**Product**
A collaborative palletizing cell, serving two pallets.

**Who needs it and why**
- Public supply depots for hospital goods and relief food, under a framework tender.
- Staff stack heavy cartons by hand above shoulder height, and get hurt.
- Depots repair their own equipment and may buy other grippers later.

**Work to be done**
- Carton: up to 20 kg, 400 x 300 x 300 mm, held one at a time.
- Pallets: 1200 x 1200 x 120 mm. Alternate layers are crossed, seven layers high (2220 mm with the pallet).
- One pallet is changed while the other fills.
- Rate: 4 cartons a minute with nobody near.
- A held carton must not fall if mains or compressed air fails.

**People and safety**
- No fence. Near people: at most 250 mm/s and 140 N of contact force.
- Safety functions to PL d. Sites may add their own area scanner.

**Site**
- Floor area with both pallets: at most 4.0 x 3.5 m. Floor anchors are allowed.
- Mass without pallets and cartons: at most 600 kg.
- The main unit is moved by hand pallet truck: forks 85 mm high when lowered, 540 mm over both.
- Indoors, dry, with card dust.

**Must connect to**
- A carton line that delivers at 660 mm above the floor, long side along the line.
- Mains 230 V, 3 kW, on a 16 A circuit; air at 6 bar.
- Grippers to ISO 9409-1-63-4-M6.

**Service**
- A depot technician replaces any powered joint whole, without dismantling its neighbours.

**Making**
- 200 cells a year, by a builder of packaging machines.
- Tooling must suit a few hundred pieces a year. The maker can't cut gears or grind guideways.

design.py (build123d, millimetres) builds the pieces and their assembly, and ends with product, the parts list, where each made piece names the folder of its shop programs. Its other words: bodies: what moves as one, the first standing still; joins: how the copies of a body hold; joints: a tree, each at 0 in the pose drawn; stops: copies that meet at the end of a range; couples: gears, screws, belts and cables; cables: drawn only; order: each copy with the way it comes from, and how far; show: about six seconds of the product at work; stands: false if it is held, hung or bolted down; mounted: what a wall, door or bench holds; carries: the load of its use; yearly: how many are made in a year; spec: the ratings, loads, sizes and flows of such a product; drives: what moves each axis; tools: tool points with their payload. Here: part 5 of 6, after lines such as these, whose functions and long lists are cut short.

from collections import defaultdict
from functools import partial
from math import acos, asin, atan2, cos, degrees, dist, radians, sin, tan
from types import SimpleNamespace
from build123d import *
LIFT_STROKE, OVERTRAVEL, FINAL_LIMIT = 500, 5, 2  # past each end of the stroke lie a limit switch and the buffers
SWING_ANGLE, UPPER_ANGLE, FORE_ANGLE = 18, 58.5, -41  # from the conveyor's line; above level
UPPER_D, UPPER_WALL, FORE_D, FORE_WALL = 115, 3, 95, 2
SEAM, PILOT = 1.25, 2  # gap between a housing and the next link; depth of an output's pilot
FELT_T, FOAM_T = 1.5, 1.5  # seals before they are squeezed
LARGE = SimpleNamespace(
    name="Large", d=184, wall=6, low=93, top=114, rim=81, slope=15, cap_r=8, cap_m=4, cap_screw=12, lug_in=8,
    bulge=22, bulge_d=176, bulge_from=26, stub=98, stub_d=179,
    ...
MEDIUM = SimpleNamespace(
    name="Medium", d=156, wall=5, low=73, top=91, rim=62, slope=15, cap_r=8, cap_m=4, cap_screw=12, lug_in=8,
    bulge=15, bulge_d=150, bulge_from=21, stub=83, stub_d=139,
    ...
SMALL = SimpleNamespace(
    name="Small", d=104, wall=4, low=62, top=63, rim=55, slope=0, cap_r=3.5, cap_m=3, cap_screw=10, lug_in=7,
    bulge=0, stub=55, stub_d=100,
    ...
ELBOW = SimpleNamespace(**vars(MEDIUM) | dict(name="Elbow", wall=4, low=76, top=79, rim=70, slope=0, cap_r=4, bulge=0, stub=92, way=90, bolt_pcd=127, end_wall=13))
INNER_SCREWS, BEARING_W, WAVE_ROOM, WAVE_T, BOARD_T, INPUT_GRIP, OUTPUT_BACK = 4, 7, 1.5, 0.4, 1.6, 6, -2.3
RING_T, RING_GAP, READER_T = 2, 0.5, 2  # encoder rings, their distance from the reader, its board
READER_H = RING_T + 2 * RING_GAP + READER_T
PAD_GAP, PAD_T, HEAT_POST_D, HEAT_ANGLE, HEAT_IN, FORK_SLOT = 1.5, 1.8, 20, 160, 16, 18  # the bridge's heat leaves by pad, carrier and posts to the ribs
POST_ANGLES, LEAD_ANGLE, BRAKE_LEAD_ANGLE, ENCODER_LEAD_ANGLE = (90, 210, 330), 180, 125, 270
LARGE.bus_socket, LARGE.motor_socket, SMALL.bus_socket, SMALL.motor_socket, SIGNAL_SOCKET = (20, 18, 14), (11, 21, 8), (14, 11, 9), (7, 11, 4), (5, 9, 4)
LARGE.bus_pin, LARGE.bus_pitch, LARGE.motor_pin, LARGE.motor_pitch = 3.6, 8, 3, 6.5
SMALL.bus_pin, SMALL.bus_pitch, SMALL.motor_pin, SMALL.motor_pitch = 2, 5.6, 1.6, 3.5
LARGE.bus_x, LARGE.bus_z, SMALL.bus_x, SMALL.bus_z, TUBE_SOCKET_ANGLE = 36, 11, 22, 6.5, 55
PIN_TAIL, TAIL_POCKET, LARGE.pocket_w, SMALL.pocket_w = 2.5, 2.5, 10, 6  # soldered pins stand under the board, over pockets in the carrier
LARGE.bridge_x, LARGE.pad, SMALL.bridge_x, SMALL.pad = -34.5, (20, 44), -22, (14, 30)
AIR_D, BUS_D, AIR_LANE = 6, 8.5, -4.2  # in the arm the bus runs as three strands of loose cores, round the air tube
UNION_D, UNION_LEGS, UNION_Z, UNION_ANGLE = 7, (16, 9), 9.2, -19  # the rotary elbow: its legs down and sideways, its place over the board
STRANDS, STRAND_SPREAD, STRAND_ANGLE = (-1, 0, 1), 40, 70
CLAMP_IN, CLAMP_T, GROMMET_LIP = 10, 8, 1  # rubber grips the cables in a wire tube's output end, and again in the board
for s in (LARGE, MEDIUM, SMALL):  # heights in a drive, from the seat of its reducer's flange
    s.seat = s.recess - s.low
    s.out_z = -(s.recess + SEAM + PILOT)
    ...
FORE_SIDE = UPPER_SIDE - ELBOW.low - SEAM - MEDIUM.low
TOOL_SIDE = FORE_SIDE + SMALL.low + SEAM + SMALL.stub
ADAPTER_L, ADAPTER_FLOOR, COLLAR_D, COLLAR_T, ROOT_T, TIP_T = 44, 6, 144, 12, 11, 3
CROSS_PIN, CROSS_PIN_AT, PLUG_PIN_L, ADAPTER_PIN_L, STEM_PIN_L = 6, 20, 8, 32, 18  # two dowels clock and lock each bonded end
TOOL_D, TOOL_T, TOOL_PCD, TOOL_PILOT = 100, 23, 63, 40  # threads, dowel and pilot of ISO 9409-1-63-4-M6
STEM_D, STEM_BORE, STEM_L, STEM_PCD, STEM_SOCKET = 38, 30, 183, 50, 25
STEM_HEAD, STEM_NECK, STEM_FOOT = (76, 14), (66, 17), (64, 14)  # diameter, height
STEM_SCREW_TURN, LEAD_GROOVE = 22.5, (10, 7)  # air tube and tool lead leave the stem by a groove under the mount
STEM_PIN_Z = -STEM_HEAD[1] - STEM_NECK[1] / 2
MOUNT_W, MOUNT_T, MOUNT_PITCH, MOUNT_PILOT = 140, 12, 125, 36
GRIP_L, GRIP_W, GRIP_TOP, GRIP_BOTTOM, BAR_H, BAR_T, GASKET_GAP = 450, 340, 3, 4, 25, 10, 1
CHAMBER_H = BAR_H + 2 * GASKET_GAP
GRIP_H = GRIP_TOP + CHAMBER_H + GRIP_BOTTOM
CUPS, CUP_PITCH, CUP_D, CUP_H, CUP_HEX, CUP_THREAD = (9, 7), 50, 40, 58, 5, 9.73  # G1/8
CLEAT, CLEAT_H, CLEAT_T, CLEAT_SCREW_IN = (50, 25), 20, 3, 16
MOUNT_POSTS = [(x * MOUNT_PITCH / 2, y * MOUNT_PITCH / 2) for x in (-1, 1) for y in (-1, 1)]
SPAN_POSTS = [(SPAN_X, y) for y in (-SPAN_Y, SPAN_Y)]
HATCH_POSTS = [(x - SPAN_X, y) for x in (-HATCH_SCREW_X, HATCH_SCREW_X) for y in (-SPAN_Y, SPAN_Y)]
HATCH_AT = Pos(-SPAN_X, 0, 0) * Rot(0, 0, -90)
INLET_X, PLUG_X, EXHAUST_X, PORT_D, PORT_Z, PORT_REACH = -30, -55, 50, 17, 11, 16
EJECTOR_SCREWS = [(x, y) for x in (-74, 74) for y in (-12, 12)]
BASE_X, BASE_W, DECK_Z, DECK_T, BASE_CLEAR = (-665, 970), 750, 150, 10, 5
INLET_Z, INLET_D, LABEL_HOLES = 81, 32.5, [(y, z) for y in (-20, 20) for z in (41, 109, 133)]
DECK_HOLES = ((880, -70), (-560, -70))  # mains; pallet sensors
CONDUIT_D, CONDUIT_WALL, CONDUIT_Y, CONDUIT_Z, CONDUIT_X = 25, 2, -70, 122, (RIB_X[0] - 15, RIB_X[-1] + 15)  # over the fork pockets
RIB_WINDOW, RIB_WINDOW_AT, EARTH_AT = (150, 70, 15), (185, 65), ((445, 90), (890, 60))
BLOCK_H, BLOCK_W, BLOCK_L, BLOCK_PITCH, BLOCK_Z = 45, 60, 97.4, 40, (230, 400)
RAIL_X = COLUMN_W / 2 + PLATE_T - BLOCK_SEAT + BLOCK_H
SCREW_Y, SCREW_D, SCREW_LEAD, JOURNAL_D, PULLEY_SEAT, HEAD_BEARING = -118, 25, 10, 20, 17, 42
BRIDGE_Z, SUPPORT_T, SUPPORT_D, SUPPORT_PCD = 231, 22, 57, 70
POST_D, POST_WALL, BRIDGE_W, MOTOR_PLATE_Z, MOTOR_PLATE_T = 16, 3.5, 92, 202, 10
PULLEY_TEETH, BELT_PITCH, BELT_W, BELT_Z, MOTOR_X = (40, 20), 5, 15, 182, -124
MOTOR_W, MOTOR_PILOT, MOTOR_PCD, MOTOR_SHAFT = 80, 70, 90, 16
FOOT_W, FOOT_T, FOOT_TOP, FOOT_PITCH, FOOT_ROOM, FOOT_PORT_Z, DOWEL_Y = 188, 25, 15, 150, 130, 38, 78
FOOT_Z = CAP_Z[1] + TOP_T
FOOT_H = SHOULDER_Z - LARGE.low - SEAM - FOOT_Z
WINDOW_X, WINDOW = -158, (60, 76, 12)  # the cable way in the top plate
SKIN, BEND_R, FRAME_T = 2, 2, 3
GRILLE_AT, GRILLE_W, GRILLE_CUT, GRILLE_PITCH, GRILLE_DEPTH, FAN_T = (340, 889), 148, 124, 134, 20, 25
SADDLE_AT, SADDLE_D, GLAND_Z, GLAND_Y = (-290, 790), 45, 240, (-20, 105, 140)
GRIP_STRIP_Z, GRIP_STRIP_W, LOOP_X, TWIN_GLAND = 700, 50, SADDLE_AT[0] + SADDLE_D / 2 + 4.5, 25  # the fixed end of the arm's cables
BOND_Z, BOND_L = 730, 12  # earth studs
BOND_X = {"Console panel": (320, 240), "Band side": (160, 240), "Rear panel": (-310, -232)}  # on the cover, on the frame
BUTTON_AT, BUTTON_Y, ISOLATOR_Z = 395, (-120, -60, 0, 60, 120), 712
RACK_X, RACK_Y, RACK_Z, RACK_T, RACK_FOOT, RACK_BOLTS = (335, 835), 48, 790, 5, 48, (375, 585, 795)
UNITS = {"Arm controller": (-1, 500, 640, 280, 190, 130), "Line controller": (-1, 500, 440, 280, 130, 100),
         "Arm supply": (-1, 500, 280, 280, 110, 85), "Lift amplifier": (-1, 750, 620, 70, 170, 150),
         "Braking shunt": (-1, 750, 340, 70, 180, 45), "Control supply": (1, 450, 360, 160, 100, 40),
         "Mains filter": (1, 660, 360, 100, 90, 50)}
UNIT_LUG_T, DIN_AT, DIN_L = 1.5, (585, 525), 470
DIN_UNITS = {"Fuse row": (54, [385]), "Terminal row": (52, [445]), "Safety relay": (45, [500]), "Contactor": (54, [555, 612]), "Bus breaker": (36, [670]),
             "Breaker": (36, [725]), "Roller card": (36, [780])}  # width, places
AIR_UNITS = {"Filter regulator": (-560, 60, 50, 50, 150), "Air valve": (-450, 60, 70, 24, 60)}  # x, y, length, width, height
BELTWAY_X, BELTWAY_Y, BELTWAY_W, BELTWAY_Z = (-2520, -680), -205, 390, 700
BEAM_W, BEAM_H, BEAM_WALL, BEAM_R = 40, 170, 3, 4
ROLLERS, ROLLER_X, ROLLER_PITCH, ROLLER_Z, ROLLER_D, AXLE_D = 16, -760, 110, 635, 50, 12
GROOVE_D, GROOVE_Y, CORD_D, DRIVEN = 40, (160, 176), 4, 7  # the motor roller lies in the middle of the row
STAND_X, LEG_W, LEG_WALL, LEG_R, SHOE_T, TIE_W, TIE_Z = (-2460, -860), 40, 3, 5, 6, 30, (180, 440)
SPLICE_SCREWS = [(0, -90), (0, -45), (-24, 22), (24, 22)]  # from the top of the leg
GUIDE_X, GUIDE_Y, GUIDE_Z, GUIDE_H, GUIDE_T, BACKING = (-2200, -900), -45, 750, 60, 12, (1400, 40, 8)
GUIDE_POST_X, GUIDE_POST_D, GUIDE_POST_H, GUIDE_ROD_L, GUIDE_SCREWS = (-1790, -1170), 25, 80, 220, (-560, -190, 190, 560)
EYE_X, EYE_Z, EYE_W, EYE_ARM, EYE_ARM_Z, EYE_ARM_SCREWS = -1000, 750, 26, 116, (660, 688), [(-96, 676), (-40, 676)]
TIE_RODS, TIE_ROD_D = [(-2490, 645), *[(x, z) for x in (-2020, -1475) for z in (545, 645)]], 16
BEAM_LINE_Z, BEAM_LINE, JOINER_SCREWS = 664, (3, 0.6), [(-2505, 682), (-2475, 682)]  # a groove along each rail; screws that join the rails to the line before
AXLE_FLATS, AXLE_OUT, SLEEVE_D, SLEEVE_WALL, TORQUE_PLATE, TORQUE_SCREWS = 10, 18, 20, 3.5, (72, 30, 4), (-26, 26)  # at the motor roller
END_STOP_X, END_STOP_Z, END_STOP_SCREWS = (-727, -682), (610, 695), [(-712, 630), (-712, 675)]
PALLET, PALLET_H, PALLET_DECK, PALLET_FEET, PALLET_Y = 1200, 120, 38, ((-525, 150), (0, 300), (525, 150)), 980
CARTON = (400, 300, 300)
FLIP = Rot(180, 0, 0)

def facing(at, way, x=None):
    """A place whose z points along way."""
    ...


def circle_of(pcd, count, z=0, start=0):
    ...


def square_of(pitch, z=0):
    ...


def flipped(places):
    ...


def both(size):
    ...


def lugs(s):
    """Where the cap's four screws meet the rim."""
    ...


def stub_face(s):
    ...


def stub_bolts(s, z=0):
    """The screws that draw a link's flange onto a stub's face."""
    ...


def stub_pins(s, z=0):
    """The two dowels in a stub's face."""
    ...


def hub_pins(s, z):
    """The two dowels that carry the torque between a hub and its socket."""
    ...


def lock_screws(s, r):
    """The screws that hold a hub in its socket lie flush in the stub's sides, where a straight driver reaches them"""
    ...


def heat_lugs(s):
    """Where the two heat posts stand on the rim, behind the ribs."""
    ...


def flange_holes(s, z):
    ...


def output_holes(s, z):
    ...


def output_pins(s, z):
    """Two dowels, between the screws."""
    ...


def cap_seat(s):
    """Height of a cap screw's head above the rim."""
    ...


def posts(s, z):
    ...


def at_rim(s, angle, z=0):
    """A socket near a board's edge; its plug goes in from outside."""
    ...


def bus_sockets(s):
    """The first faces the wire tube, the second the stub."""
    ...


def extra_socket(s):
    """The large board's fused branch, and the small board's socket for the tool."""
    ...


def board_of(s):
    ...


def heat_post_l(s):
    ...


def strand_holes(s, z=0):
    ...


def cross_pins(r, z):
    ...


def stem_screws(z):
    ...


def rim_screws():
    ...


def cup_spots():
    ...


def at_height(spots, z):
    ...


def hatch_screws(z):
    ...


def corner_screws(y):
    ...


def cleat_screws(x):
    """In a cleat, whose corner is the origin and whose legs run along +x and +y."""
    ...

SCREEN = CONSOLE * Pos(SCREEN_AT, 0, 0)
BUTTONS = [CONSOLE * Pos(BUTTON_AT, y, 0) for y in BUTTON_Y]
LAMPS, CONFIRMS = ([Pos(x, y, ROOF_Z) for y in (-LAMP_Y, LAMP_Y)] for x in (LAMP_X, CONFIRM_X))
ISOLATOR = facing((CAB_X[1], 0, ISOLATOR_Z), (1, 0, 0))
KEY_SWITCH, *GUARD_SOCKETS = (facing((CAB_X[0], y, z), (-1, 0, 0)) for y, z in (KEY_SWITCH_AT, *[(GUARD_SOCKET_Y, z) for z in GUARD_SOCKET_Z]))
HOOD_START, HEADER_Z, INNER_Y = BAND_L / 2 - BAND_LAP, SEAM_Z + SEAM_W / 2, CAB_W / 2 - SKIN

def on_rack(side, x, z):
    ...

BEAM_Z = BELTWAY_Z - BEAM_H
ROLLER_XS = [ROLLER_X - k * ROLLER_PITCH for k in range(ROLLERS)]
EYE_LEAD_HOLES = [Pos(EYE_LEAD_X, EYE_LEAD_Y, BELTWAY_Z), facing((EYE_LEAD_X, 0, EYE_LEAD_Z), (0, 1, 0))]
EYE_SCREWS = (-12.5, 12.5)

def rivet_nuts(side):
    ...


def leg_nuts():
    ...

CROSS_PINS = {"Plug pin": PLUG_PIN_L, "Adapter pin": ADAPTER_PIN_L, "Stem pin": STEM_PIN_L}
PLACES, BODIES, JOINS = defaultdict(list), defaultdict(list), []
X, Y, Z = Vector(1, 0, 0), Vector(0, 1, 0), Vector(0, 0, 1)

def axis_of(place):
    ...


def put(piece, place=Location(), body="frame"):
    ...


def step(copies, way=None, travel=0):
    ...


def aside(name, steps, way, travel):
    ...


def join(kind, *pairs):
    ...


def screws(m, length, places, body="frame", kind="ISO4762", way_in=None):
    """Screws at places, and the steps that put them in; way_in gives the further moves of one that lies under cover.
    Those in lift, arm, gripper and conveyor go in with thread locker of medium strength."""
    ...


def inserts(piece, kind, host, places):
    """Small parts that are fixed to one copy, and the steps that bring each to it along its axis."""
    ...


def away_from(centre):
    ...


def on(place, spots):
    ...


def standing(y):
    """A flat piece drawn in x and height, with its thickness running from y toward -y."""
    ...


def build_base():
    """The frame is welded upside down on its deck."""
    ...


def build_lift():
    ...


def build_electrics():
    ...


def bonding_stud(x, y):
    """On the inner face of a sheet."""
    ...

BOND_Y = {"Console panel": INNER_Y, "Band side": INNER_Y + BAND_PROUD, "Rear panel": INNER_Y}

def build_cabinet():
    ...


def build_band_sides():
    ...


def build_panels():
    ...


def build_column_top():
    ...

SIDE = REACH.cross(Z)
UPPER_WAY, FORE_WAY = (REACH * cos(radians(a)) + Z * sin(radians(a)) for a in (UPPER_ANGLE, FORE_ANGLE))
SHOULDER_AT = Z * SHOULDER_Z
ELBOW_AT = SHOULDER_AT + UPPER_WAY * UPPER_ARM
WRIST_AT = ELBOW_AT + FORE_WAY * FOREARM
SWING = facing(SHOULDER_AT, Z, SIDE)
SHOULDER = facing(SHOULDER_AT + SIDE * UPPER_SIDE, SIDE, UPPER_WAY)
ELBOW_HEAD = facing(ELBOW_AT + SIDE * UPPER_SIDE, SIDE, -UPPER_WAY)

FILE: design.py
ELBOW_JOINT = facing(ELBOW_AT + SIDE * FORE_SIDE, -SIDE, FORE_WAY)
WRIST = facing(WRIST_AT + SIDE * FORE_SIDE, -SIDE, -FORE_WAY)
ROLL = facing(WRIST_AT + SIDE * TOOL_SIDE, Z, -SIDE)
TOOL = Pos(ROLL.position - Z * (SMALL.low + SEAM))
GRIPPER = TOOL * Pos(0, 0, -TOOL_T - STEM_L - MOUNT_T - GRIP_H)  # the underside of the cup plate
EJECTOR_TOP = GRIPPER * Pos(0, 0, GRIP_H) * HATCH_AT
# name: module, housing's place, the face that its output is screwed to, the housing's body, the output's body
AXES = {"swing": (LARGE, SWING, Pos(0, 0, FOOT_Z + FOOT_H), "turret", "column"),
        "shoulder": (LARGE, SHOULDER, SWING * stub_face(LARGE) * Rot(0, 0, LARGE.hub_turn), "upper arm", "turret"),
        "elbow": (MEDIUM, ELBOW_JOINT, ELBOW_HEAD * facing((0, 0, -ELBOW.low), -Z), "forearm", "upper arm"),
        "wrist": (SMALL, WRIST, ROLL * stub_face(SMALL), "forearm", "wrist"),
        "roll": (SMALL, ROLL, TOOL, "wrist", "tool")}
DRIVE_PARTS = {}


def board_top(name):
    s, place = AXES[name][:2]
    return place * Pos(0, 0, s.seat + s.board_z + BOARD_T)


def union_of(name):
    """The corner of the air tube's rotary elbow, on the joint's axis; x points along its side leg."""
    return board_top(name) * Rot(0, 0, UNION_ANGLE) * Pos(0, 0, UNION_Z)


def grommet_of(name):
    return board_top(name) * Rot(0, 0, STRAND_ANGLE)


def clamp_of(name):
    """The cable clamp in a joint's wire tube; x points to the side on which the strands lie."""
    s, place = AXES[name][:2]
    beside = {"swing": Location(), "shoulder": SWING, "elbow": SHOULDER, "wrist": ROLL, "roll": TOOL}[name]
    return facing((place * Pos(0, 0, s.seat + s.out_z + CLAMP_IN)).position, axis_of(place), axis_of(beside * Rot(-90, 0, 0)))


def build_joint(name):
    """A drive is built on its reducer and slides into the housing from the output end; carrier and board go on from the cap's end."""
    s, place, face, body, output_body = AXES[name]
    seat, out, up, spinning = place * Pos(0, 0, s.seat), face * Pos(0, 0, s.recess + SEAM), axis_of(place), f"{name} rotor"
    b, board_at = board_of(s), seat * Pos(0, 0, s.board_z)
    board = put(f"{b.name} drive board", board_at, body)
    sockets = [put(piece, board_at * p, body) for piece, p in (
        *[(f"{b.name} bus socket", p) for p in bus_sockets(b)], (f"{b.name} motor socket", at_rim(b, LEAD_ANGLE, BOARD_T)),
        *[("Signal socket", at_rim(b, angle, BOARD_T)) for angle in (BRAKE_LEAD_ANGLE, ENCODER_LEAD_ANGLE)], ("Signal socket" if b is SMALL else "Small bus socket", extra_socket(b)))]
    join("solder", *[(board, c) for c in sockets])
    fixed = {part: put(f"{s.name} {part}", seat, body) for part in ("reducer", "motor casing", "stator", "windings", "rear flange", "brake", "encoder reader", "board carrier")}
    rotating = {part: put(f"{s.name} {part}", seat, spinning) for part in ("reducer input", "rotor shaft", "rotor", "brake disc", "motor encoder ring")}
    output, scale, tube = (put(f"{s.name} {part}", out, output_body) for part in ("reducer output", "output encoder ring", "wire tube"))
    shaft, spring = rotating["rotor shaft"], put(f"{s.name} wave washer", seat * Pos(0, 0, s.bearing_z + BEARING_W), body)
    outer, inner = (put(f"{s.name} bearing {race} ring", seat * Pos(0, 0, s.bearing_z), owner) for race, owner in (("outer", body), ("inner", spinning)))
    tube_rings = [put(f"{s.name} tube bearing {race} ring", seat * Pos(0, 0, s.carrier_z), owner) for race, owner in (("outer", body), ("inner", output_body))]
    front = [put(f"{s.name} front bearing {race} ring", seat * Pos(0, 0, s.front_z), owner) for race, owner in (("outer", body), ("inner", spinning))]
    lip, grip = put(f"{s.name} shaft seal", seat * Pos(0, 0, s.seal_z), spinning), put(f"{s.name} cable clamp", clamp_of(name), output_body)
    grommet, union = put(f"{s.name} board grommet", grommet_of(name), body), put("Tube union", union_of(name), body)
    case, seal = put("Swing housing" if name == "swing" else f"{s.name} housing", place, body), put(f"{s.name} seam ring", place * Pos(0, 0, -s.low - FELT_T), body)
    pad = put(f"{b.name} thermal pad", board_at * Pos(0, 0, -PAD_GAP / 2), body)
    join("glue", (fixed["motor casing"], fixed["stator"]), (shaft, rotating["rotor"]), (output, tube), (case, seal), (fixed["board carrier"], pad))
    pins = [put(f"{s.name} diamond pin", p, output_body) for p in on(out, output_pins(s, s.out_z - s.pin_d))]
    join("press", (shaft, inner), (shaft, rotating["motor encoder ring"]), (tube, scale), (tube, tube_rings[1]), *[(output, pin) for pin in pins])
    join("press", (shaft, front[1]), (shaft, lip), (tube, grip), (grommet, union))
    join("snap", (board, grommet))
    DRIVE_PARTS[name] = fixed | rotating | {"output": output}
    motor = [step(fixed["motor casing"]), step(front, -up, 30), *aside(f"{name} rotor", [step(shaft), step(lip, -up, 30), step(rotating["rotor"], up, 100)], up, 100)]
    drive = [step([fixed["reducer"], rotating["reducer input"], output]), step(pins, -up, 30), *aside(f"{name} motor", motor, up, 60),
             *screws(s.floor_m, {5: 12, 4: 10, 3: 10}[s.floor_m], on(seat, circle_of(s.floor_pcd, INNER_SCREWS, s.in_z - s.floor_m, 45)), body),
             *screws(s.in_m, s.in_screw, on(seat, circle_of(s.in_pcd, INNER_SCREWS, s.in_head_z)), spinning), step([fixed["stator"], fixed["windings"]], up, 100),
             step([outer, inner], up, 60), step(spring, up, 60), step(fixed["rear flange"], up, 60), step([fixed["brake"], rotating["brake disc"]], up, 40),
             *screws(s.rear_m, s.rear_screw, on(seat, circle_of(2 * s.rear_r, INNER_SCREWS, s.reader_z - s.rear_m, 45)), body),
             step(rotating["motor encoder ring"], up, 20), step(tube, up, 200), step(fixed["encoder reader"], up, 30), step(scale, up, 30), step(tube_rings, up, 30),
             step(grip, -up, 40)]
    steps = [*aside(f"{name} drive", drive, -up, 250), *screws(s.flange_m, s.flange_screw, on(seat, flipped(flange_holes(s, -s.flange_t))), body), step(seal, -up, 30)]
    if s.bulge:
        steps.append(step([put(f"{s.name} heat post", p, body) for p in on(place, heat_lugs(s))], up, 60))
    steps += [step(fixed["board carrier"], up, 60), step(pad, up, 60),
              step([put("Board spacer", p, body) for p in on(board_at, posts(s, -PAD_GAP))], up, 60),
              *aside(f"{name} board", [step(board), step(sockets, up, 20), step(grommet, up, 20)], up, 60), *screws(3, s.board_screw, on(board_at, posts(s, BOARD_T)), body),
              step(union, up, 60)]
    if s.bulge:
        steps += screws(5, s.heat_screw, [place * lug * Pos(0, 0, heat_post_l(s) + s.carrier_t) for lug in heat_lugs(s)], body)
    return case, steps


def output_screws(name):
    s, _, face, _, body = AXES[name]
    return screws(s.out_m, s.out_screw, on(face, output_holes(s, -PILOT - s.out_grip)), body)


def hub_dowels(s, place, case, body):
    face = place * stub_face(s)
    pins = [put(f"{s.name} hub dowel", p, body) for p in on(face, hub_pins(s, -s.hub_pin[1]))]
    join("press", *[(case, pin) for pin in pins])
    return step(pins, axis_of(face), 30)


def locked(s, place, body):
    return screws(s.lock_m, s.lock_screw, on(place * stub_face(s), lock_screws(s, s.stub_d / 2)), body, "ISO10642")


def stub_screws(s, place, body):
    face = place * stub_face(s)
    return screws(s.bolt_m, s.bolt_screw, on(face, stub_bolts(s, s.bolt_grip)), body, way_in=lambda at: [axis_of(face) * 300, (at - face.position) * 10])


def pinned(piece, host, place, r, z, body):
    """Two dowels across a bonded joint, flush with the radius r."""
    places = on(place, cross_pins(r, z))
    pins = [put(piece, p * Pos(0, 0, -CROSS_PINS[piece]), body) for p in places]
    join("press", *[(host, pin) for pin in pins])
    return [step(pin, axis_of(p), 40) for pin, p in zip(pins, places)]


def build_link(name, tube, d, root, tip):
    """Each of root and tip is a piece, the size and place of its housing, and the height of the tube's end over the stub's face."""
    faces = [place * stub_face(s) for _, s, place, _ in (root, tip)]
    ends, middle, way = [put(end[0], face, name) for end, face in zip((root, tip), faces)], put(tube, faces[0] * Pos(0, 0, root[3]), name), axis_of(faces[0])
    steps = [step(ends[0]), step(middle, way, 60), step(ends[1], way, 60)]
    for (_, s, _, seat), face, end in zip((root, tip), faces, ends):
        join("glue", (end, middle))
        if s.bolt_pcd:
            pins = [put(f"{MEDIUM.name if s is ELBOW else s.name} output dowel", p, name) for p in on(face, stub_pins(s, -s.pin_d - PILOT * (s is LARGE)))]
            join("press", *[(end, pin) for pin in pins])
            steps.append(step(pins, -axis_of(face), 30))
        piece, r = ("Adapter pin", s.stub_d / 2 - 2) if s is LARGE else ("Plug pin", d / 2 - 0.1)
        steps += pinned(piece, end, face, r, seat + CROSS_PIN_AT, name)
    return aside(name, steps, way, 300)


def build_arm():
    """Each joint is finished on the bench, goes on whole, and comes off again without another being opened."""
    cases, drives = zip(*map(build_joint, AXES))
    case = dict(zip(AXES, cases))
    joint = {name: [step(case[name]), *drive] for name, drive in zip(AXES, drives)}
    for name in ("swing", "wrist", "roll"):
        s, place, _, body, _ = AXES[name]
        joint[name].append(hub_dowels(s, place, case[name], body))
    for name, before in (("shoulder", SWING), ("wrist", ROLL)):
        s, place, _, _, body = AXES[name]
        joint[name] += [step(put(f"{s.name} output hub", before * stub_face(s), body), -axis_of(place), 50), *output_screws(name)]
    steps = aside("swing joint", [*joint["swing"], step(put("Arm foot", Pos(0, 0, FOOT_Z), "column"), -Z, 50), *output_screws("swing")], Z, 200)
    # The swing is turned to bring each of the foot's screws out from under its stub
    steps += screws(12, 45, square_of(FOOT_PITCH, FOOT_Z + FOOT_T), "column", way_in=away_from(SHOULDER_AT))
    steps += [*aside("shoulder joint", joint["shoulder"], SIDE, 200), *locked(LARGE, SWING, "turret")]
    steps += build_link("upper arm", "Upper arm tube", UPPER_D, ("Shoulder adapter", LARGE, SHOULDER, ADAPTER_FLOOR), ("Elbow collar", ELBOW, ELBOW_HEAD, COLLAR_T))
    steps += [*stub_screws(LARGE, SHOULDER, "upper arm"), step(put("Elbow housing", ELBOW_HEAD, "upper arm"), UPPER_WAY, 100), *stub_screws(ELBOW, ELBOW_HEAD, "upper arm")]
    steps += [*aside("elbow joint", joint["elbow"], -SIDE, 200), *output_screws("elbow")]
    steps += build_link("forearm", "Forearm tube", FORE_D, ("Forearm root", MEDIUM, ELBOW_JOINT, ROOT_T), ("Forearm tip", SMALL, WRIST, TIP_T))
    steps += [*stub_screws(MEDIUM, ELBOW_JOINT, "forearm"), *aside("wrist joint", joint["wrist"], FORE_WAY, 150), *locked(SMALL, WRIST, "forearm")]
    flange, pin = put("Tool flange", TOOL, "tool"), put("Tool dowel", TOOL * circle_of(TOOL_PCD, 1, -TOOL_T - 8)[0], "tool")
    join("press", (flange, pin))
    steps += [*aside("roll joint", [*joint["roll"], step(flange, -Z, 50), *output_screws("roll"), step(pin, -Z, 30)], SIDE, 200), *locked(SMALL, ROLL, "wrist")]
    for s, place, body in [(ELBOW, ELBOW_HEAD, "upper arm"), *[(s, place, body) for s, place, _, body, _ in AXES.values()]]:
        steps += [step(put(f"{s.name} cap", place, body), axis_of(place), 200), *screws(s.cap_m, s.cap_screw, on(place, [lug * Pos(0, 0, cap_seat(s)) for lug in lugs(s)]), body)]
    return steps


def build_gripper():
    stem, lid = TOOL * Pos(0, 0, -TOOL_T), GRIPPER * Pos(0, 0, GRIP_BOTTOM + CHAMBER_H)
    mount, floor, middle = lid * Pos(0, 0, GRIP_TOP), GRIPPER * Pos(0, 0, GRIP_BOTTOM), GRIPPER * Pos(0, 0, GRIP_BOTTOM + CHAMBER_H / 2)
    shank, head = put("Tool stem", stem, "tool"), put("Stem head", stem, "tool")
    join("glue", (shank, head))
    steps = aside("stem", [step(shank), step(put("Gripper mount", mount, "tool"), -Z, 50),
                           *screws(6, 25, on(mount, stem_screws(MOUNT_T + STEM_FOOT[1])), "tool"), step(head, Z, 50),
                           *pinned("Stem pin", head, stem, STEM_NECK[0] / 2, STEM_PIN_Z, "tool")], -Z, 100)
    steps += screws(6, 25, on(stem, flipped(circle_of(TOOL_PCD, 4, -STEM_HEAD[1], 45))), "tool", way_in=away_from(TOOL.position))
    bedded = Pos(0, 0, (GASKET_GAP - FOAM_T) / 2)  # a gasket lies evenly in its gap
    under_lid = lid * Pos(0, 0, -GASKET_GAP)
    cleats = [middle * facing((i * (GRIP_L / 2 - BAR_T), k * (GRIP_W / 2 - BAR_T), 0), Z * i * k, X * -i) for i in (-1, 1) for k in (-1, 1)]
    frame = [step([put("Short bar", middle * Pos(x, 0, 0) * Rot(0, 0, 180 * (x > 0)), "tool") for x in both(GRIP_L - BAR_T)]),
             step([put("Corner cleat", p, "tool") for p in cleats], Z, 50), *screws(4, 8, [p * q for p in cleats for q in cleat_screws(CLEAT_T)], "tool")]
    for y in both(GRIP_W - BAR_T):
        frame.append(step(put("Long bar", middle * Pos(0, y, 0) * Rot(0, 0, 180 * (y > 0)), "tool"), Y * (y / abs(y)), 50))
    frame += screws(4, 16, on(middle, corner_screws(-GRIP_W / 2) + corner_screws(GRIP_W / 2)), "tool")
    cups = on(GRIPPER, at_height(cup_spots(), 0))
    chamber = [*frame, step(put("Gripper gasket", floor * bedded, "tool"), -Z, 30), step(put("Cup plate", GRIPPER, "tool"), -Z, 30),
               step([put("Mount post", p, "tool") for p in on(floor, at_height(MOUNT_POSTS, 0))] + [put("Span post", p, "tool") for p in on(floor, at_height(SPAN_POSTS + HATCH_POSTS, 0))], Z, 50),
               *screws(4, 12, on(GRIPPER, flipped(at_height(rim_screws() + SPAN_POSTS + HATCH_POSTS, 0))), "tool", "ISO10642"),
               *screws(6, 12, on(GRIPPER, flipped(at_height(MOUNT_POSTS, 0))), "tool", "ISO7380"), step(put("Gripper gasket", under_lid * bedded, "tool"), Z, 30),
               step(put("Gripper lid", lid, "tool"), Z, 50), *screws(4, 12, on(mount, at_height(rim_screws() + SPAN_POSTS, 0)), "tool", "ISO10642"),
               *[step([put("Cup fitting", p, "tool"), put("Bellows cup", p, "tool")], -Z, 70) for p in cups]]
    hatch = EJECTOR_TOP * Pos(0, 0, GASKET_GAP)
    cassette = [step(put("Ejector", EJECTOR_TOP, "tool")), step(put("Ejector gasket", EJECTOR_TOP * bedded, "tool"), Z, 30), step(put("Ejector hatch", hatch, "tool"), Z, 30),
                *screws(4, 12, on(hatch, at_height(EJECTOR_SCREWS, GRIP_TOP)), "tool", "ISO10642"), step(put("Air elbow", EJECTOR_TOP * Pos(INLET_X, 0, 0), "tool"), Z, 30)]
    return [*steps, *aside("gripper", chamber, -Z, 100), *screws(6, 25, on(mount, at_height(MOUNT_POSTS, MOUNT_T)), "tool"), *aside("ejector", cassette, Z, 50),
            *screws(4, 16, on(hatch, hatch_screws(GRIP_TOP)), "tool", "ISO10642"), step(put("Tool plug", EJECTOR_TOP * Pos(PLUG_X, 0, 0), "tool"), Z, 30)]


def build_conveyor():
    near, far = (BELTWAY_Y + y for y in both(BELTWAY_W))
    axes = [facing((x, BELTWAY_Y, ROLLER_Z), Y, X) for x in ROLLER_XS]
    beams = {}
    for side, piece, y in ((1, "Far beam", far), (-1, "Near beam", near)):
        rail = put(piece, Pos(0, y, 0))
        beams[side] = [step(rail), *inserts("Rivet nut", "crimp", rail, on(Pos(0, y, 0), rivet_nuts(side))),
                       *inserts("Beam bush", "snap", rail, on(Pos(0, y, 0), EYE_LEAD_HOLES * (side < 0)))]
    steps = beams[1]
    for k, place in enumerate(axes):
        kind = "Motor roller" if k == DRIVEN else "Roller"
        steps.append(step([put(kind, place, f"roller {k + 1}"), put(f"{kind} axle", place)], -Y, 500))
    # The endless belts are stretched over the rollers' free ends before the near rail goes on
    steps += [{"put": [put("Roller cord", place * Pos(-ROLLER_PITCH / 2, 0, GROOVE_Y[k % 2]))], "in_place": "wound"} for k, place in enumerate(axes[:-1])]
    held = facing((ROLLER_XS[DRIVEN], far + BEAM_W, ROLLER_Z), Y, X)
    steps += [step([put("Tie rod", facing((x, BELTWAY_Y, z), Y)) for x, z in TIE_RODS], -Y, 500), *aside("near beam", beams[-1], -Y, 100),
              step(put("Axle sleeve", held * FLIP), Y, 70), step(put("Torque plate", held), Y, 50), *screws(5, 12, on(held, [Pos(x, 0, TORQUE_PLATE[2]) for x in TORQUE_SCREWS])),
              step(put("Axle nut", held * Pos(0, 0, TORQUE_PLATE[2])), Y, 50), step(put("End stop", Pos(0, BELTWAY_Y, 0)), X, 100)]
    for side, y in ((-1, near), (1, far)):
        steps += screws(6, 16, [facing((x, y + side * BEAM_W, z), Y * side) for x, z in TIE_RODS])
        steps += screws(5, 12, [facing((x, y + side * BEAM_W, z), Y * side) for x, z in JOINER_SCREWS], kind="ISO7380")
        steps += screws(5, 12, [facing((x, y - side * FRAME_T, z), Y * -side) for x, z in END_STOP_SCREWS])
    for x in STAND_X:
        spots = [Pos(x, near - BEAM_W / 2, 0), Pos(x, far + BEAM_W / 2, 0) * Rot(0, 0, 180)]
        legs, shoes = [put("Stand leg", p * Pos(0, 0, SHOE_T)) for p in spots], [put("Stand shoe", p) for p in spots]
        ties = [put("Stand tie", facing((x, near, z), Y)) for z in TIE_Z]
        join("weld", *zip(legs, shoes), *[(leg, tie) for leg in legs for tie in ties])
        nuts = [one for leg, p in zip(legs, spots) for one in inserts("Rivet nut", "crimp", leg, on(p * Pos(0, 0, SHOE_T), leg_nuts()))]
        steps += aside(f"stand {-x}", [step(legs), step(shoes, -Z, 50), step(ties, X, 100), *nuts], -Z, 100)
        for p in spots:
            plate = p * Pos(0, 0, BEAM_Z) * standing(-LEG_W / 2)
            steps += [step(put("Splice plate", plate), axis_of(plate), 100), *screws(5, 12, on(plate, at_height(SPLICE_SCREWS, FRAME_T)))]
    post_spots = [Pos(x, far + BEAM_W / 2, BELTWAY_Z) for x in GUIDE_POST_X]
    steps += [step([put("Guide post", p) for p in post_spots], Z, 50), *screws(8, 16, [p * Pos(0, 0, -BEAM_WALL) * FLIP for p in post_spots])]
    guide = Pos(sum(GUIDE_X) / 2, 0, GUIDE_Z) * standing(GUIDE_Y + GUIDE_T)
    rods = [guide * Pos(x - sum(GUIDE_X) / 2, 0, 0) for x in GUIDE_POST_X]
    steps += aside("guide", [step(put("Guide backing", guide)), step([put("Guide rod", p * Pos(0, 0, -BACKING[2])) for p in rods], Y, 50), *screws(6, 20, rods, kind="ISO10642"),
                             step(put("Guide strip", guide), -Y, 50), *screws(4, 16, on(guide, [Pos(x, 0, -BACKING[2]) * FLIP for x in GUIDE_SCREWS]))], -Y, 600)
    rod_ends = [p * Pos(0, 0, -BACKING[2] - GUIDE_ROD_L) * FLIP for p in rods]  # the washers keep the rods in their posts
    steps += [step([put("Rod washer", p) for p in rod_ends], Y, 50), *screws(6, 12, [p * Pos(0, 0, 1.6) for p in rod_ends])]
    steps.append(step([put("Star knob", p * Pos(0, 0, GUIDE_Z - BELTWAY_Z + AXLE_D / 2)) for p in post_spots], Z, 100))
    bracket, eye = Pos(EYE_X, 0, 0) * standing(near - BEAM_W), facing((EYE_X, near - BEAM_W, EYE_Z), Y, X)
    return steps + [step(put("Eye bracket", bracket), -Y, 50), *screws(5, 12, on(bracket, at_height(EYE_ARM_SCREWS, FRAME_T))),
                    step(put("Photo eye", eye), Z, 150), *screws(3, 8, on(eye, [Pos(0, y, -FRAME_T) * FLIP for y in EYE_SCREWS]))]


def build_load():
    """Two pallets; the near one has a full layer, and a crossed layer that lacks two cartons."""
    length, width, height = CARTON
    pallets = [put("Pallet", Pos(0, -PALLET_Y, 0)), put("Pallet", Pos(0, PALLET_Y, 0), "empty pallet")]
    first = {(i, k): put("Carton", Pos((i - 1) * length, (k - 1.5) * width - PALLET_Y, PALLET_H)) for i in range(3) for k in range(4)}
    second = {(i, k): put("Carton", Pos((i - 1.5) * width, (k - 1) * length - PALLET_Y, PALLET_H + height) * Rot(0, 0, 90)) for i in range(4) for k in range(3) if i < 2 or k}
    join("rests", *[(c, pallets[0]) for c in first.values()], *[(c, first[a, b]) for (i, k), c in second.items() for a in {max(i - 1, 0), min(i, 2)} for b in (k, k + 1)])
    held = put("Carton", GRIPPER * Pos(0, 0, -CUP_H - height), "tool")  # only the vacuum holds it, and lets it go on the pallet
    return [step(pallets[:1], -Y, 1500), step(pallets[1:], Y, 1500), step(first.values(), Z, 2000), step(second.values(), Z, 2000), step(held, -Y, 2000)]


ORDER = [*build_base(), *build_lift(), *build_electrics(), *build_cabinet(), *build_column_top(), *build_arm(), *build_gripper(), *build_band_sides(), *build_panels(),
         *aside("conveyor", build_conveyor(), -X, 500), *build_load()]

# ---------------------------------------------------------------- joints and drives
def hinge(name, base, moves, at, axis, **more):
    return {"name": name, "type": "hinge", "on": base, "moves": moves, "at": at, "axis": axis, **more}


ELBOW_BEND = UPPER_ANGLE - FORE_ANGLE

JOINTS = [{"name": "lift", "type": "slide", "on": "frame", "moves": "column", "at": [RAIL_X, 0, BLOCK_Z[0]], "axis": Z, "range": [-OVERTRAVEL, LIFT_STROKE + OVERTRAVEL]},
          hinge("lift screw", "frame", "lift screw", [0, SCREW_Y, BRIDGE_Z], Z), hinge("lift motor", "frame", "lift motor", [MOTOR_X, SCREW_Y, MOTOR_PLATE_Z], Z),
          # The controller keeps arm and load off the cabinet, the floor and the arm's other links.
          hinge("swing", "column", "turret", SWING.position, Z, range=[-360, 360]),
          hinge("shoulder", "turret", "upper arm", SHOULDER.position, SIDE, range=[-360 - UPPER_ANGLE, 360 - UPPER_ANGLE]),
          hinge("elbow", "upper arm", "forearm", ELBOW_JOINT.position, SIDE, range=[ELBOW_BEND - 160, ELBOW_BEND + 160]),
          hinge("wrist", "forearm", "wrist", WRIST.position, SIDE, range=[-360, 360]),
          hinge("roll", "wrist", "tool", ROLL.position, Z, range=[-360, 360]),
          # The detent that holds the handle lies inside the switch's body
          hinge("main switch", "frame", "switch knob", ISOLATOR.position, X, range=[0, 90], holds_by=["Isolator knob-1", "Isolator plate-1"]),
          {"name": "pallet change", "type": "slide", "on": "frame", "moves": "empty pallet", "at": [0, PALLET_Y, 0], "axis": Y, "range": [0, PALLET], "loose": True}]
COUPLES = [{"follows": "lift screw", "drive": "lift", "ratio": -360 / SCREW_LEAD, "between": ["Ball screw-1", "Ball nut-1"], "unit": True},
           {"follows": "lift motor", "drive": "lift screw", "between": ["Motor pulley-1", "Screw pulley-1"], "belt": "Lift belt-1"}]
DRIVES = [{"joint": "lift", "by": ["Lift servo-1", "Lift servo rotor-1"], "rated": 2500, "peak": 5000, "speed": 250, "brake": True}]
for name, (s, place, _, body, _) in AXES.items():
    parts = DRIVE_PARTS[name]
    JOINTS.append(hinge(f"{name} rotor", body, f"{name} rotor", place.position, Z if name in ("swing", "roll") else SIDE))
    COUPLES.append({"follows": f"{name} rotor", "drive": name, "ratio": -s.ratio if name in ("wrist", "roll") else s.ratio, "between": [parts["reducer input"], parts["output"]], "unit": True})
    DRIVES.append({"joint": name, "by": [parts["stator"], parts["rotor"]], "rated": s.rated, "peak": s.peak, "speed": s.speed, "brake": True})
ROLLING = [f"roller {k + 1}" for k in range(ROLLERS)]
JOINTS += [hinge(name, "frame", name, [x, BELTWAY_Y, ROLLER_Z], Y) for name, x in zip(ROLLING, ROLLER_XS)]
for k, before in [(k, k + 1) for k in reversed(range(DRIVEN))] + [(k, k - 1) for k in range(DRIVEN + 1, ROLLERS)]:  # outward from the motor roller
    COUPLES.append({"follows": ROLLING[k], "drive": ROLLING[before], "between": BODIES[ROLLING[k]] + BODIES[ROLLING[before]], "belt": f"Roller cord-{max(k, before)}"})
DRIVES.append({"joint": ROLLING[DRIVEN], "by": ["Motor roller axle-1", "Motor roller-1"], "rated": 1.8, "peak": 4, "speed": 1150, "brake": False})


# ---------------------------------------------------------------- cables and air tubes
MAINS, POWER, SIGNAL, AIR, SERVO, EARTH = "black rubber", "#b02020 plastic", "grey plastic", "blue plastic", "orange plastic", "#9ab820 plastic"
TRUNK_Y, CROSS_X, LOOP_Z = 152, 315, 330  # past the lift on the far side, then across in front of it


def laid(d, *corners):
    """Points and directions of a cable that bends round its corners at three diameters' radius.
    A corner is a point, or the coordinates that change; a body's name holds for what follows it."""
    body, spots = "frame", []
    for corner in corners:
        if isinstance(corner, str):
            body = corner
        else:
            spots.append((body, Vector(*(corner.get(k, v) for k, v in zip("xyz", spots[-1][1]))) if isinstance(corner, dict) else Vector(corner)))
    ways = [(b - a).normalized() for (_, a), (_, b) in zip(spots, spots[1:])]
    through = [[*spots[0], ways[0]]]
    for (body, at), before, after in zip(spots[1:], ways, ways[1:]):
        cut = 3 * d * tan(radians(before.get_angle(after)) / 2)
        through += [[body, at - before * cut, before], [body, at + after * cut, after]] if cut > 1 else [[body, at, after]]
    through.append([*spots[-1], ways[-1]])
    return [p for p, q in zip(through, [None] + through) if not q or (p[1] - q[1]).length > 0.5]


def cable(d, finish, *corners):
    return {"d": d, "finish": finish, "through": laid(d, *corners)}


def spot(place, x=0, y=0, z=0):
    return (place * Pos(x, y, z)).position


def terminal(name, x):
    side, _, z, _, height, depth = UNITS[name]
    return spot(on_rack(side, x, z), 0, 13 - height / 2, depth + 10)


def clamp(name, up, x=0, k=0, row=0):
    """A screw terminal in the top or the underside of a unit on the rail."""
    return spot(on_rack(1, DIN_UNITS[name][1][k] + x, DIN_AT[1]), 0, 41 * up, 30 + 14 * row)


def jumper(d, finish, start, end, z):
    """From one terminal on the rail to another, by the height z."""
    return cable(d, finish, start, {"z": z}, {"x": end.X, "y": end.Y}, end)


def to_unit(d, finish, name, x, y, *start):
    """From behind the mounting plate, round its far end, to a unit in front."""
    end = terminal(name, x)
    return cable(d, finish, *start, {"x": RACK_X[1] + 60}, {"y": y}, {"x": x}, {"z": end.Z}, end)


def behind(place, depth=SKIN + 42):
    return [spot(place, z=-depth - 30), spot(place, z=-depth)]


def air_up_tube(name):
    """From the clamp in a joint's wire tube along its axis to the rotary elbow."""
    body, output_body = AXES[name][3:]
    return [output_body, spot(clamp_of(name)), body, spot(union_of(name), z=-UNION_LEGS[0])]


def air_to_stub(name):
    """From the rotary elbow down the gap beside the motor, and out along the stub's axis."""
    s, place, _, body, _ = AXES[name]
    z = s.seat + s.board_z + BOARD_T + UNION_Z
    return [body, spot(union_of(name), UNION_LEGS[1]), spot(union_of(name), AIR_LANE / sin(radians(UNION_ANGLE))), spot(place, s.gap_r, AIR_LANE, z), spot(place, s.gap_r)]


def backwards(corners):
    """A way from its other end; each point keeps its body."""
    body, way = None, []
    for corner in corners:
        if isinstance(corner, str):
            body = corner
        else:
            way[:0] = [body, corner]
    return way


def strand_hole(name, k, z=0):
    return spot(clamp_of(name) * strand_holes(AXES[name][0])[k + 1], z=z)


def strand_up_tube(name, k):
    """From the clamp to the board's grommet. It lies half a turn round the air tube and back: the slack for a whole turn of the joint either way."""
    s, place, _, body, output_body = AXES[name]
    start, end = (place.inverse() * Pos(p) for p in (strand_hole(name, 0, CLAMP_T + s.strand), spot(grommet_of(name), z=-UNION_LEGS[0])))
    first = (degrees(atan2(start.position.Y, start.position.X)) - STRAND_ANGLE + 180) % 360 + STRAND_ANGLE - 180
    furthest, low, high = (first + STRAND_ANGLE) / 2 + 180, start.position.Z, end.position.Z
    angles = [first + (furthest - first) * i / 5 for i in range(5)] + [furthest + (STRAND_ANGLE - furthest) * i / 5 for i in range(6)]
    winding = [spot(place * Rot(0, 0, a + k * STRAND_SPREAD), s.strand_r, 0, low + (high - low) * i / 10) for i, a in enumerate(angles)]
    return [output_body, strand_hole(name, k), winding[0], body, *winding[1:]]


def over_grommet(name, k, z):
    return spot(grommet_of(name) * strand_holes(AXES[name][0])[k + 1], z=z)


def strand_to_socket(name, k):
    """Up the wire tube to the board's first bus socket."""
    s = AXES[name][0]
    b = board_of(s)
    plug = spot(board_top(name) * Pos(0, 0, -BOARD_T) * bus_sockets(b)[0], -b.bus_socket[0] / 2, k * (s.strand + 0.3), b.bus_z)
    return [*strand_up_tube(name, k), over_grommet(name, k, b.bus_z), plug]


def strand_to_stub(name, k, fed=None):
    """From the second bus socket, or the elbow board's fused branch, down the gap beside the motor: out through the stub, or into the wire tube of the joint fed."""
    s, place, _, body, _ = AXES[name]
    b, socket_at = (SMALL, extra_socket(LARGE)) if name == "elbow" else (board_of(s), bus_sockets(board_of(s))[1])
    plug = place.inverse() * board_top(name) * Pos(0, 0, -BOARD_T) * socket_at * Pos(b.bus_socket[0] / 2, -k * (b.strand + 0.3), b.bus_z)
    x, y, z = plug.position
    if not fed:
        return [body, spot(place, x, y, z), spot(place, s.gap_r, y, z), spot(place, s.gap_r, y), spot(place, s.stub + 25, y)]
    _, hole_y, hole_z = (place.inverse() * Pos(strand_hole(fed, k))).position
    gap = s.gap_r + b.strand * hole_z / (b.strand_r * sin(radians(STRAND_SPREAD)))
    return [body, spot(place, x, y, z), spot(place, gap, y, z), spot(place, gap, hole_y, hole_z)]


def tool_lead():
    """From the roll board's tool socket down the wire tube and the stem, and over the lid to its plug on the ejector."""
    plug = board_top("roll") * Pos(0, 0, -BOARD_T) * extra_socket(SMALL) * Pos(2, 0, SIGNAL_SOCKET[2])
    lid, loop, beside_air = GRIPPER * Pos(0, 0, GRIP_H), 3 * SMALL.strand, (LEAD_GROOVE[0] - SMALL.strand) / 2
    return ["wrist", spot(plug), spot(plug, z=loop), over_grommet("roll", 0, SIGNAL_SOCKET[2] + loop), *backwards(strand_up_tube("roll", 0)), strand_hole("roll", 0, -STEM_L),
            spot(lid, 0, beside_air, 1.2), spot(lid, -MOUNT_W / 2 - 6, beside_air, 1.2), spot(EJECTOR_TOP, PLUG_X, 45, PORT_Z), spot(EJECTOR_TOP, PLUG_X, PORT_REACH, PORT_Z)]


def joint_leads(name):
    """Three motor cores, the brake's lead and the encoders' lead rise past the board's edge to their plugs."""
    s, place, _, body, _ = AXES[name]
    b, top = board_of(s), s.board_z + BOARD_T

    def lead(d, finish, angle, y, *corners):
        return cable(d, finish, body, *[spot(place * Rot(0, 0, angle), r, y, s.seat + z) for r, z in corners])

    plug, z = b.post_r - 1 + b.motor_socket[0] / 2, top + b.motor_socket[2] / 2
    r = plug + 3 * s.core + 1.5
    cores = [lead(s.core, POWER, LEAD_ANGLE, k * s.core, (s.lead_r, s.rear_z - 3.5), (s.lead_r, s.rear_z + 2), (r, s.reader_z), (r, z), (plug, z)) for k in (-1, 0, 1)]
    plug, z, r = b.post_r - 1 + SIGNAL_SOCKET[0] / 2, top + SIGNAL_SOCKET[2] / 2, b.board / 2 + 6
    reader = s.reader_z + READER_H - READER_T / 2
    return [*cores, lead(2, SIGNAL, BRAKE_LEAD_ANGLE, 0, (b.board / 2 + 1.5, s.reader_z), (r, z), (plug, z)),
            lead(2, SIGNAL, ENCODER_LEAD_ANGLE, 0, (s.post_r + 4, reader), (r, reader), (r, z), (plug, z))]


def up_the_lift(d, y, *lead_in):
    """Over the saddle; then it hangs in a loop between two glands, and goes up the duct into the arm's foot."""
    x, z, half = *SADDLE_AT, LOOP_X - SADDLE_AT[0]
    fixed = laid(d, *lead_in, {"x": x - half}, {"y": y}, {"z": z + half}, {"x": LOOP_X}, {"z": LOOP_Z + LIFT_STROKE / 2})
    return fixed, ["column", (WINDOW_X, y, LOOP_Z), {"z": FOOT_Z + FOOT_PORT_Z}, {"x": -FOOT_ROOM / 2 + 10}]


def before_clamp(name, k, corner, way):
    """Where a strand that runs along way turns toward its hole in a joint's clamp; it keeps abreast of the air tube, which turns at corner."""
    off = strand_hole(name, k) - corner
    return strand_hole(name, k, -off.dot(axis_of(clamp_of(name)) + way))


def bond(cover, side):
    """The earth lead from a cover to the frame; it is long enough to stand the cover aside."""
    start, end = (spot(bonding_stud(x, side * y), z=BOND_L) for x, y in zip(BOND_X[cover], (BOND_Y[cover], INNER_Y - FRAME_T)))
    return cable(3, EARTH, start, {"y": side * 138}, {"z": BOND_Z - 110}, {"x": end.X}, {"z": BOND_Z}, end)


def to_line(x, y, lane):
    """From the rear of the cabinet to the line controller."""
    return [{"y": TRUNK_Y, "z": 215 + 8 * lane}, {"x": CROSS_X}, {"y": y}, {"x": x}, {"z": terminal("Line controller", x).Z}, terminal("Line controller", x)]


def from_line(x, y, *more):
    return cable(4, SIGNAL, terminal("Line controller", x), {"y": y}, *more)


# Rails
#   230 V, 16 A: inlet, main switch, breaker, filter, terminal row; from there both supplies and the lift amplifier
#   48 V bus, held by the arm controller to 42 A, and to 29 A while the lift runs (the supply could give 62 A for a moment): arm supply, 40 A breaker, both contactors in series, braking shunt; from board to board in 6 mm2, to the elbow in 4 mm2,
#       and behind the elbow board's 15 A fuse in 1.5 mm2
#   48 V hold line, 1.5 A: arm supply, 4 A breaker, both contactors in series; in 0.5 mm2 beside the bus. It alone feeds the joints' brakes, logic and gate drivers
#   24 V, 14 A: control supply, fuse row; both controllers, safety relay, touchscreen
#   24 V for drives, 8 A: fuse row, both contactors in series; roller card, and the lift amplifier's brake output
#   CAN pair: 120 ohm at each end, in the arm controller and, by its solder bridge, on the roll joint's board
#   12 V, 5 V and 3.3 V: each drive board makes its own from the hold line, and pulses that line down to 24 V for its brake
# Loads and inputs
#   Five joint motors (large 48 A, 64 A peak; medium 29 A, 48 A; small 9.5 A, 13 A; under a tenth of that from the bus at rest), brakes and encoder pairs: the joint's own board
#   Lift servo with brake, its encoder, the screw's brake and both limit switches: lift amplifier, one cable each
#   Motor roller (2.1 A, 4.6 A peak): roller card, which the line controller starts
#   Stop button: safety relay, by two channels, in series with the arm controller's two safe outputs. It drops both contactors and the lift's safe torque off, and tells
#       both controllers. Gate drivers and brakes are then dead, whatever the motors feed back into the bus; nothing bridges the contactors. The yellow button resets it,
#       if both mirror contacts have closed
#   Two guard sockets, for a scanner or curtain on each pallet's side: arm controller's safe inputs, two channels each. A broken field slows the tool to 250 mm/s or stops it,
#       and without a guard plugged in 250 mm/s and 140 N are the limits. The safety board checks speed, force and zone from both encoders of each joint, and opens
#       its safe outputs if one is passed
#   Key switch and second red button: arm controller's safe inputs, two channels each. With the key turned, and only while the button is held, the arm can be led by hand
#       at 250 mm/s at most. The drives bear its weight meanwhile: no brake opens unless its motor has torque
#   Other buttons, lamps, fan, pallet sensors, air valve, pressure switch: line controller, one cable each
#   Ejector's vacuum switch and blow-off valve, 12 V: the roll board's tool socket, by the tool lead
# Bus, hold line and CAN pair are loose FEP cores, in a braid between the joints; a sleeve takes the grip of each gland
# Earth: the inlet's core from the main switch to a stud of its own in the deck; terminal row to a second stud and to the cabinet's frame; from there to each cover
# Air: 6 bar at the valve leaves 4 bar at the ejector, and 35 cups hold 1200 N at -50 kPa; 8 kPa hold the carton. The board is taken to leak 1 l/min a cup.
bus_fixed, bus_moving = up_the_lift(BUS_D, -AIR_LANE, clamp("Contactor", -1, -12), {"z": 450}, {"y": TRUNK_Y})
valve_x, valve_y, _, valve_w, valve_h = AIR_UNITS["Air valve"]
filter_x, filter_y, _, filter_w, _ = AIR_UNITS["Filter regulator"]
VALVE_Z, IN_FOOT, ON_LID = DECK_Z + 0.6 * valve_h, Z * (FOOT_Z + FOOT_PORT_Z), GRIPPER * Pos(0, 0, GRIP_H + LEAD_GROOVE[1] / 2)
air_fixed, air_moving = up_the_lift(AIR_D, AIR_LANE, (valve_x, valve_y + valve_w / 2, VALVE_Z), {"y": 110}, {"z": 420})
CABLES = [
    cable(12, MAINS, (BASE_X[0] - 30, 0, INLET_Z), {"x": -600}, (-450, CONDUIT_Y, CONDUIT_Z), {"x": 690}, {"x": 790, "z": 95}, {"x": DECK_HOLES[0][0]}, {"z": 500},
          {"x": 915, "y": 0, "z": 620}, {"z": ISOLATOR_Z - 27}),
    cable(4, EARTH, spot(ISOLATOR, 18, -27, -40), {"z": 620}, {"x": 930, "y": EARTH_AT[1][1], "z": 500}, {"z": 300}, {"x": EARTH_AT[1][0], "z": 230}, {"z": DECK_Z + 20}),
    cable(8, MAINS, spot(ISOLATOR, 27, 0, -40), {"y": 83}, {"x": DIN_UNITS["Breaker"][1][0]}, clamp("Breaker", 1)),
    cable(8, MAINS, clamp("Breaker", -1), {"z": 440}, {"y": TRUNK_Y}, {"x": 690, "z": 328}, terminal("Mains filter", 690)),
    cable(8, MAINS, terminal("Mains filter", 635), {"y": TRUNK_Y}, {"x": 560}, {"z": 430}, {"x": 463, "y": 83}, clamp("Terminal row", -1, 18)),
    cable(4, EARTH, clamp("Terminal row", -1, -20), {"z": 445}, {"x": 350}, {"z": 215}, {"x": EARTH_AT[0][0], "y": EARTH_AT[0][1]}, {"z": DECK_Z + 20}),
    cable(4, EARTH, clamp("Terminal row", 1, -23), {"z": 585}, {"y": 120}, {"z": BOND_Z}, {"x": BOND_X["Band side"][1]}, {"y": INNER_Y - FRAME_T - BOND_L}),
    *[bond(cover, side) for cover in BOND_X for side in (-1, 1)],
    cable(6, MAINS, clamp("Terminal row", -1, 6), {"z": 445}, {"y": 135}, {"z": 323}, terminal("Control supply", 451)),
    cable(6, POWER, terminal("Control supply", 437), {"y": 135}, {"z": 445}, {"x": 385, "y": 83}, clamp("Fuse row", -1)),
    cable(8, MAINS, clamp("Terminal row", 1, 20), {"z": 640}, {"x": 860}, {"z": 200}, {"y": -100}, {"x": 610}, {"z": 238, "x": 560}, terminal("Arm supply", 560)),
    to_unit(8, MAINS, "Lift amplifier", 772, -150, clamp("Terminal row", 1, 10, row=1), {"z": 655}),
    cable(8, POWER, terminal("Arm supply", 620), {"y": -75}, {"x": 875}, {"z": 620}, {"y": 69}, {"x": 661}, clamp("Bus breaker", 1, -9, row=-1)),
    *[jumper(d, POWER, start, end, z) for d, start, end, z in (
        (8, clamp("Bus breaker", -1, -9), clamp("Contactor", -1, -12, 1), 450), (8, clamp("Contactor", 1, -12, 1), clamp("Contactor", 1, -12), 600),  # bus
        (3, clamp("Bus breaker", -1, 9, row=1), clamp("Contactor", -1, 0, 1, 1), 470), (3, clamp("Contactor", 1, 0, 1, 1), clamp("Contactor", 1, 0, 0, 1), 580),  # hold line
        (4, clamp("Fuse row", -1, 20, row=-1), clamp("Contactor", -1, 12, 1, -1), 468), (4, clamp("Contactor", 1, 12, 1, -1), clamp("Contactor", 1, 12, 0, -1), 582),  # 24 V for drives
        (4, clamp("Contactor", -1, 12, 0, -1), clamp("Roller card", -1, -10, row=-1), 458))],
    cable(6, POWER, clamp("Contactor", -1, -4), {"z": 425}, {"x": 848}, {"y": -40}, {"z": 263}, {"x": 750}, terminal("Braking shunt", 750)),
    *[cable(4, POWER, clamp("Fuse row", 1, dx), {"z": z}, {"x": CROSS_X + 10}, {"y": y}, {"z": terminal(name, 375).Z}, {"x": 375}, terminal(name, 375))
      for name, dx, z, y in (("Arm controller", -20, 600, -115), ("Line controller", -10, 610, -85))],
    jumper(4, POWER, clamp("Fuse row", 1, 20, row=-1), clamp("Safety relay", 1, -15, row=-1), 595),
    cable(4, POWER, clamp("Fuse row", 1, 5), {"z": 815}, *behind(SCREEN * Pos(0, 60, 0), 36)),
    *[jumper(3, SIGNAL, clamp("Safety relay", -1, dx, row=1), clamp("Contactor", -1, -23, k, 1), z) for k, dx, z in ((0, 10, 472), (1, 0, 463))],  # coils
    jumper(3, SIGNAL, clamp("Safety relay", 1, 12, row=1), clamp("Contactor", 1, -23, 0, 1), 578), jumper(3, SIGNAL, clamp("Contactor", 1, 22, 0, 1), clamp("Contactor", 1, -15, 1, 1), 576),
    jumper(3, SIGNAL, clamp("Contactor", 1, 22, 1, 1), clamp("Safety relay", 1, 2, row=1), 590),  # mirror contacts
    *[cable(4, SIGNAL, clamp("Safety relay", 1, dx), {"z": 740}, *behind(BUTTONS[k])) for k, dx in ((4, 5), (3, -3))],
    cable(4, SIGNAL, terminal("Arm controller", 585), {"y": -155}, {"z": 765}, *behind(BUTTONS[2])),
    *[cable(4, SIGNAL, spot(place, z=-depth), {"x": -400}, {"y": TRUNK_Y, "z": 327 + 8 * k}, {"x": CROSS_X + 6}, {"y": -146}, {"x": 420 + 12 * k},
            {"z": terminal("Arm controller", 0).Z}, terminal("Arm controller", 420 + 12 * k))
      for k, (place, depth) in enumerate([*[(p, SKIN + 10) for p in GUARD_SOCKETS], (KEY_SWITCH, SKIN + 42)])],
    to_unit(4, SIGNAL, "Lift amplifier", 764, -135, clamp("Safety relay", 1, -10, row=1), {"z": 668}),
    to_unit(4, POWER, "Lift amplifier", 758, -125, clamp("Roller card", -1, 10, row=-1), {"z": 465}),
    *[cable(4, SIGNAL, clamp("Safety relay", -1, dx), {"z": z}, {"x": CROSS_X - 12}, {"y": y}, {"z": terminal(name, x).Z}, {"x": x}, terminal(name, x))
      for name, dx, z, x, y in (("Arm controller", -8, 452, 405, -135), ("Arm controller", 18, 444, 397, -142), ("Line controller", -16, 436, 414, -150))],
    to_unit(4, SIGNAL, "Line controller", 606, -95, clamp("Roller card", 1), {"z": 585}, {"x": 830}, {"z": 470}),
    cable(4, SIGNAL, terminal("Arm controller", 390), {"y": -125}, {"x": CROSS_X}, {"z": 460}, {"y": 83}, {"x": 535}, clamp("Contactor", -1, -20)),  # CAN joins the bus here
    cable(5, SIGNAL, terminal("Arm controller", 600), {"y": -120}, {"z": 815}, *behind(SCREEN * Pos(0, -60, 0), 36)),
    cable(5, SIGNAL, terminal("Arm controller", 620), {"y": -130}, {"z": 388}, terminal("Line controller", 620)),
    cable(5, SIGNAL, terminal("Arm controller", 628), {"y": -140}, {"x": 727, "z": 548}, terminal("Lift amplifier", 727)),
    *[cable(d, SERVO, (MOTOR_X - 15, SCREW_Y + MOTOR_W / 2 + 7, MOTOR_PLATE_Z + MOTOR_PLATE_T + z), {"x": x}, {"z": low}, {"y": TRUNK_Y}, {"x": CROSS_X - 6}, {"y": -158}, {"x": end},
            {"z": 548}, terminal("Lift amplifier", end)) for d, z, x, low, end in ((8, 130, -215, 190, 744), (6, 150, -228, 202, 752))],
    *[from_line(540 + 12 * k, -145, {"z": 750}, *behind(place)) for k, place in enumerate(BUTTONS[:2])],
    *[from_line(480 + 12 * k, -110, {"z": 830 + 8 * k}, {"x": place.position.X, "y": place.position.Y}, behind(place)[1]) for k, place in enumerate(LAMPS + CONFIRMS)],
    from_line(468, -140, {"z": GRILLE_AT[1]}, {"x": GRILLE_AT[0] + 60}),
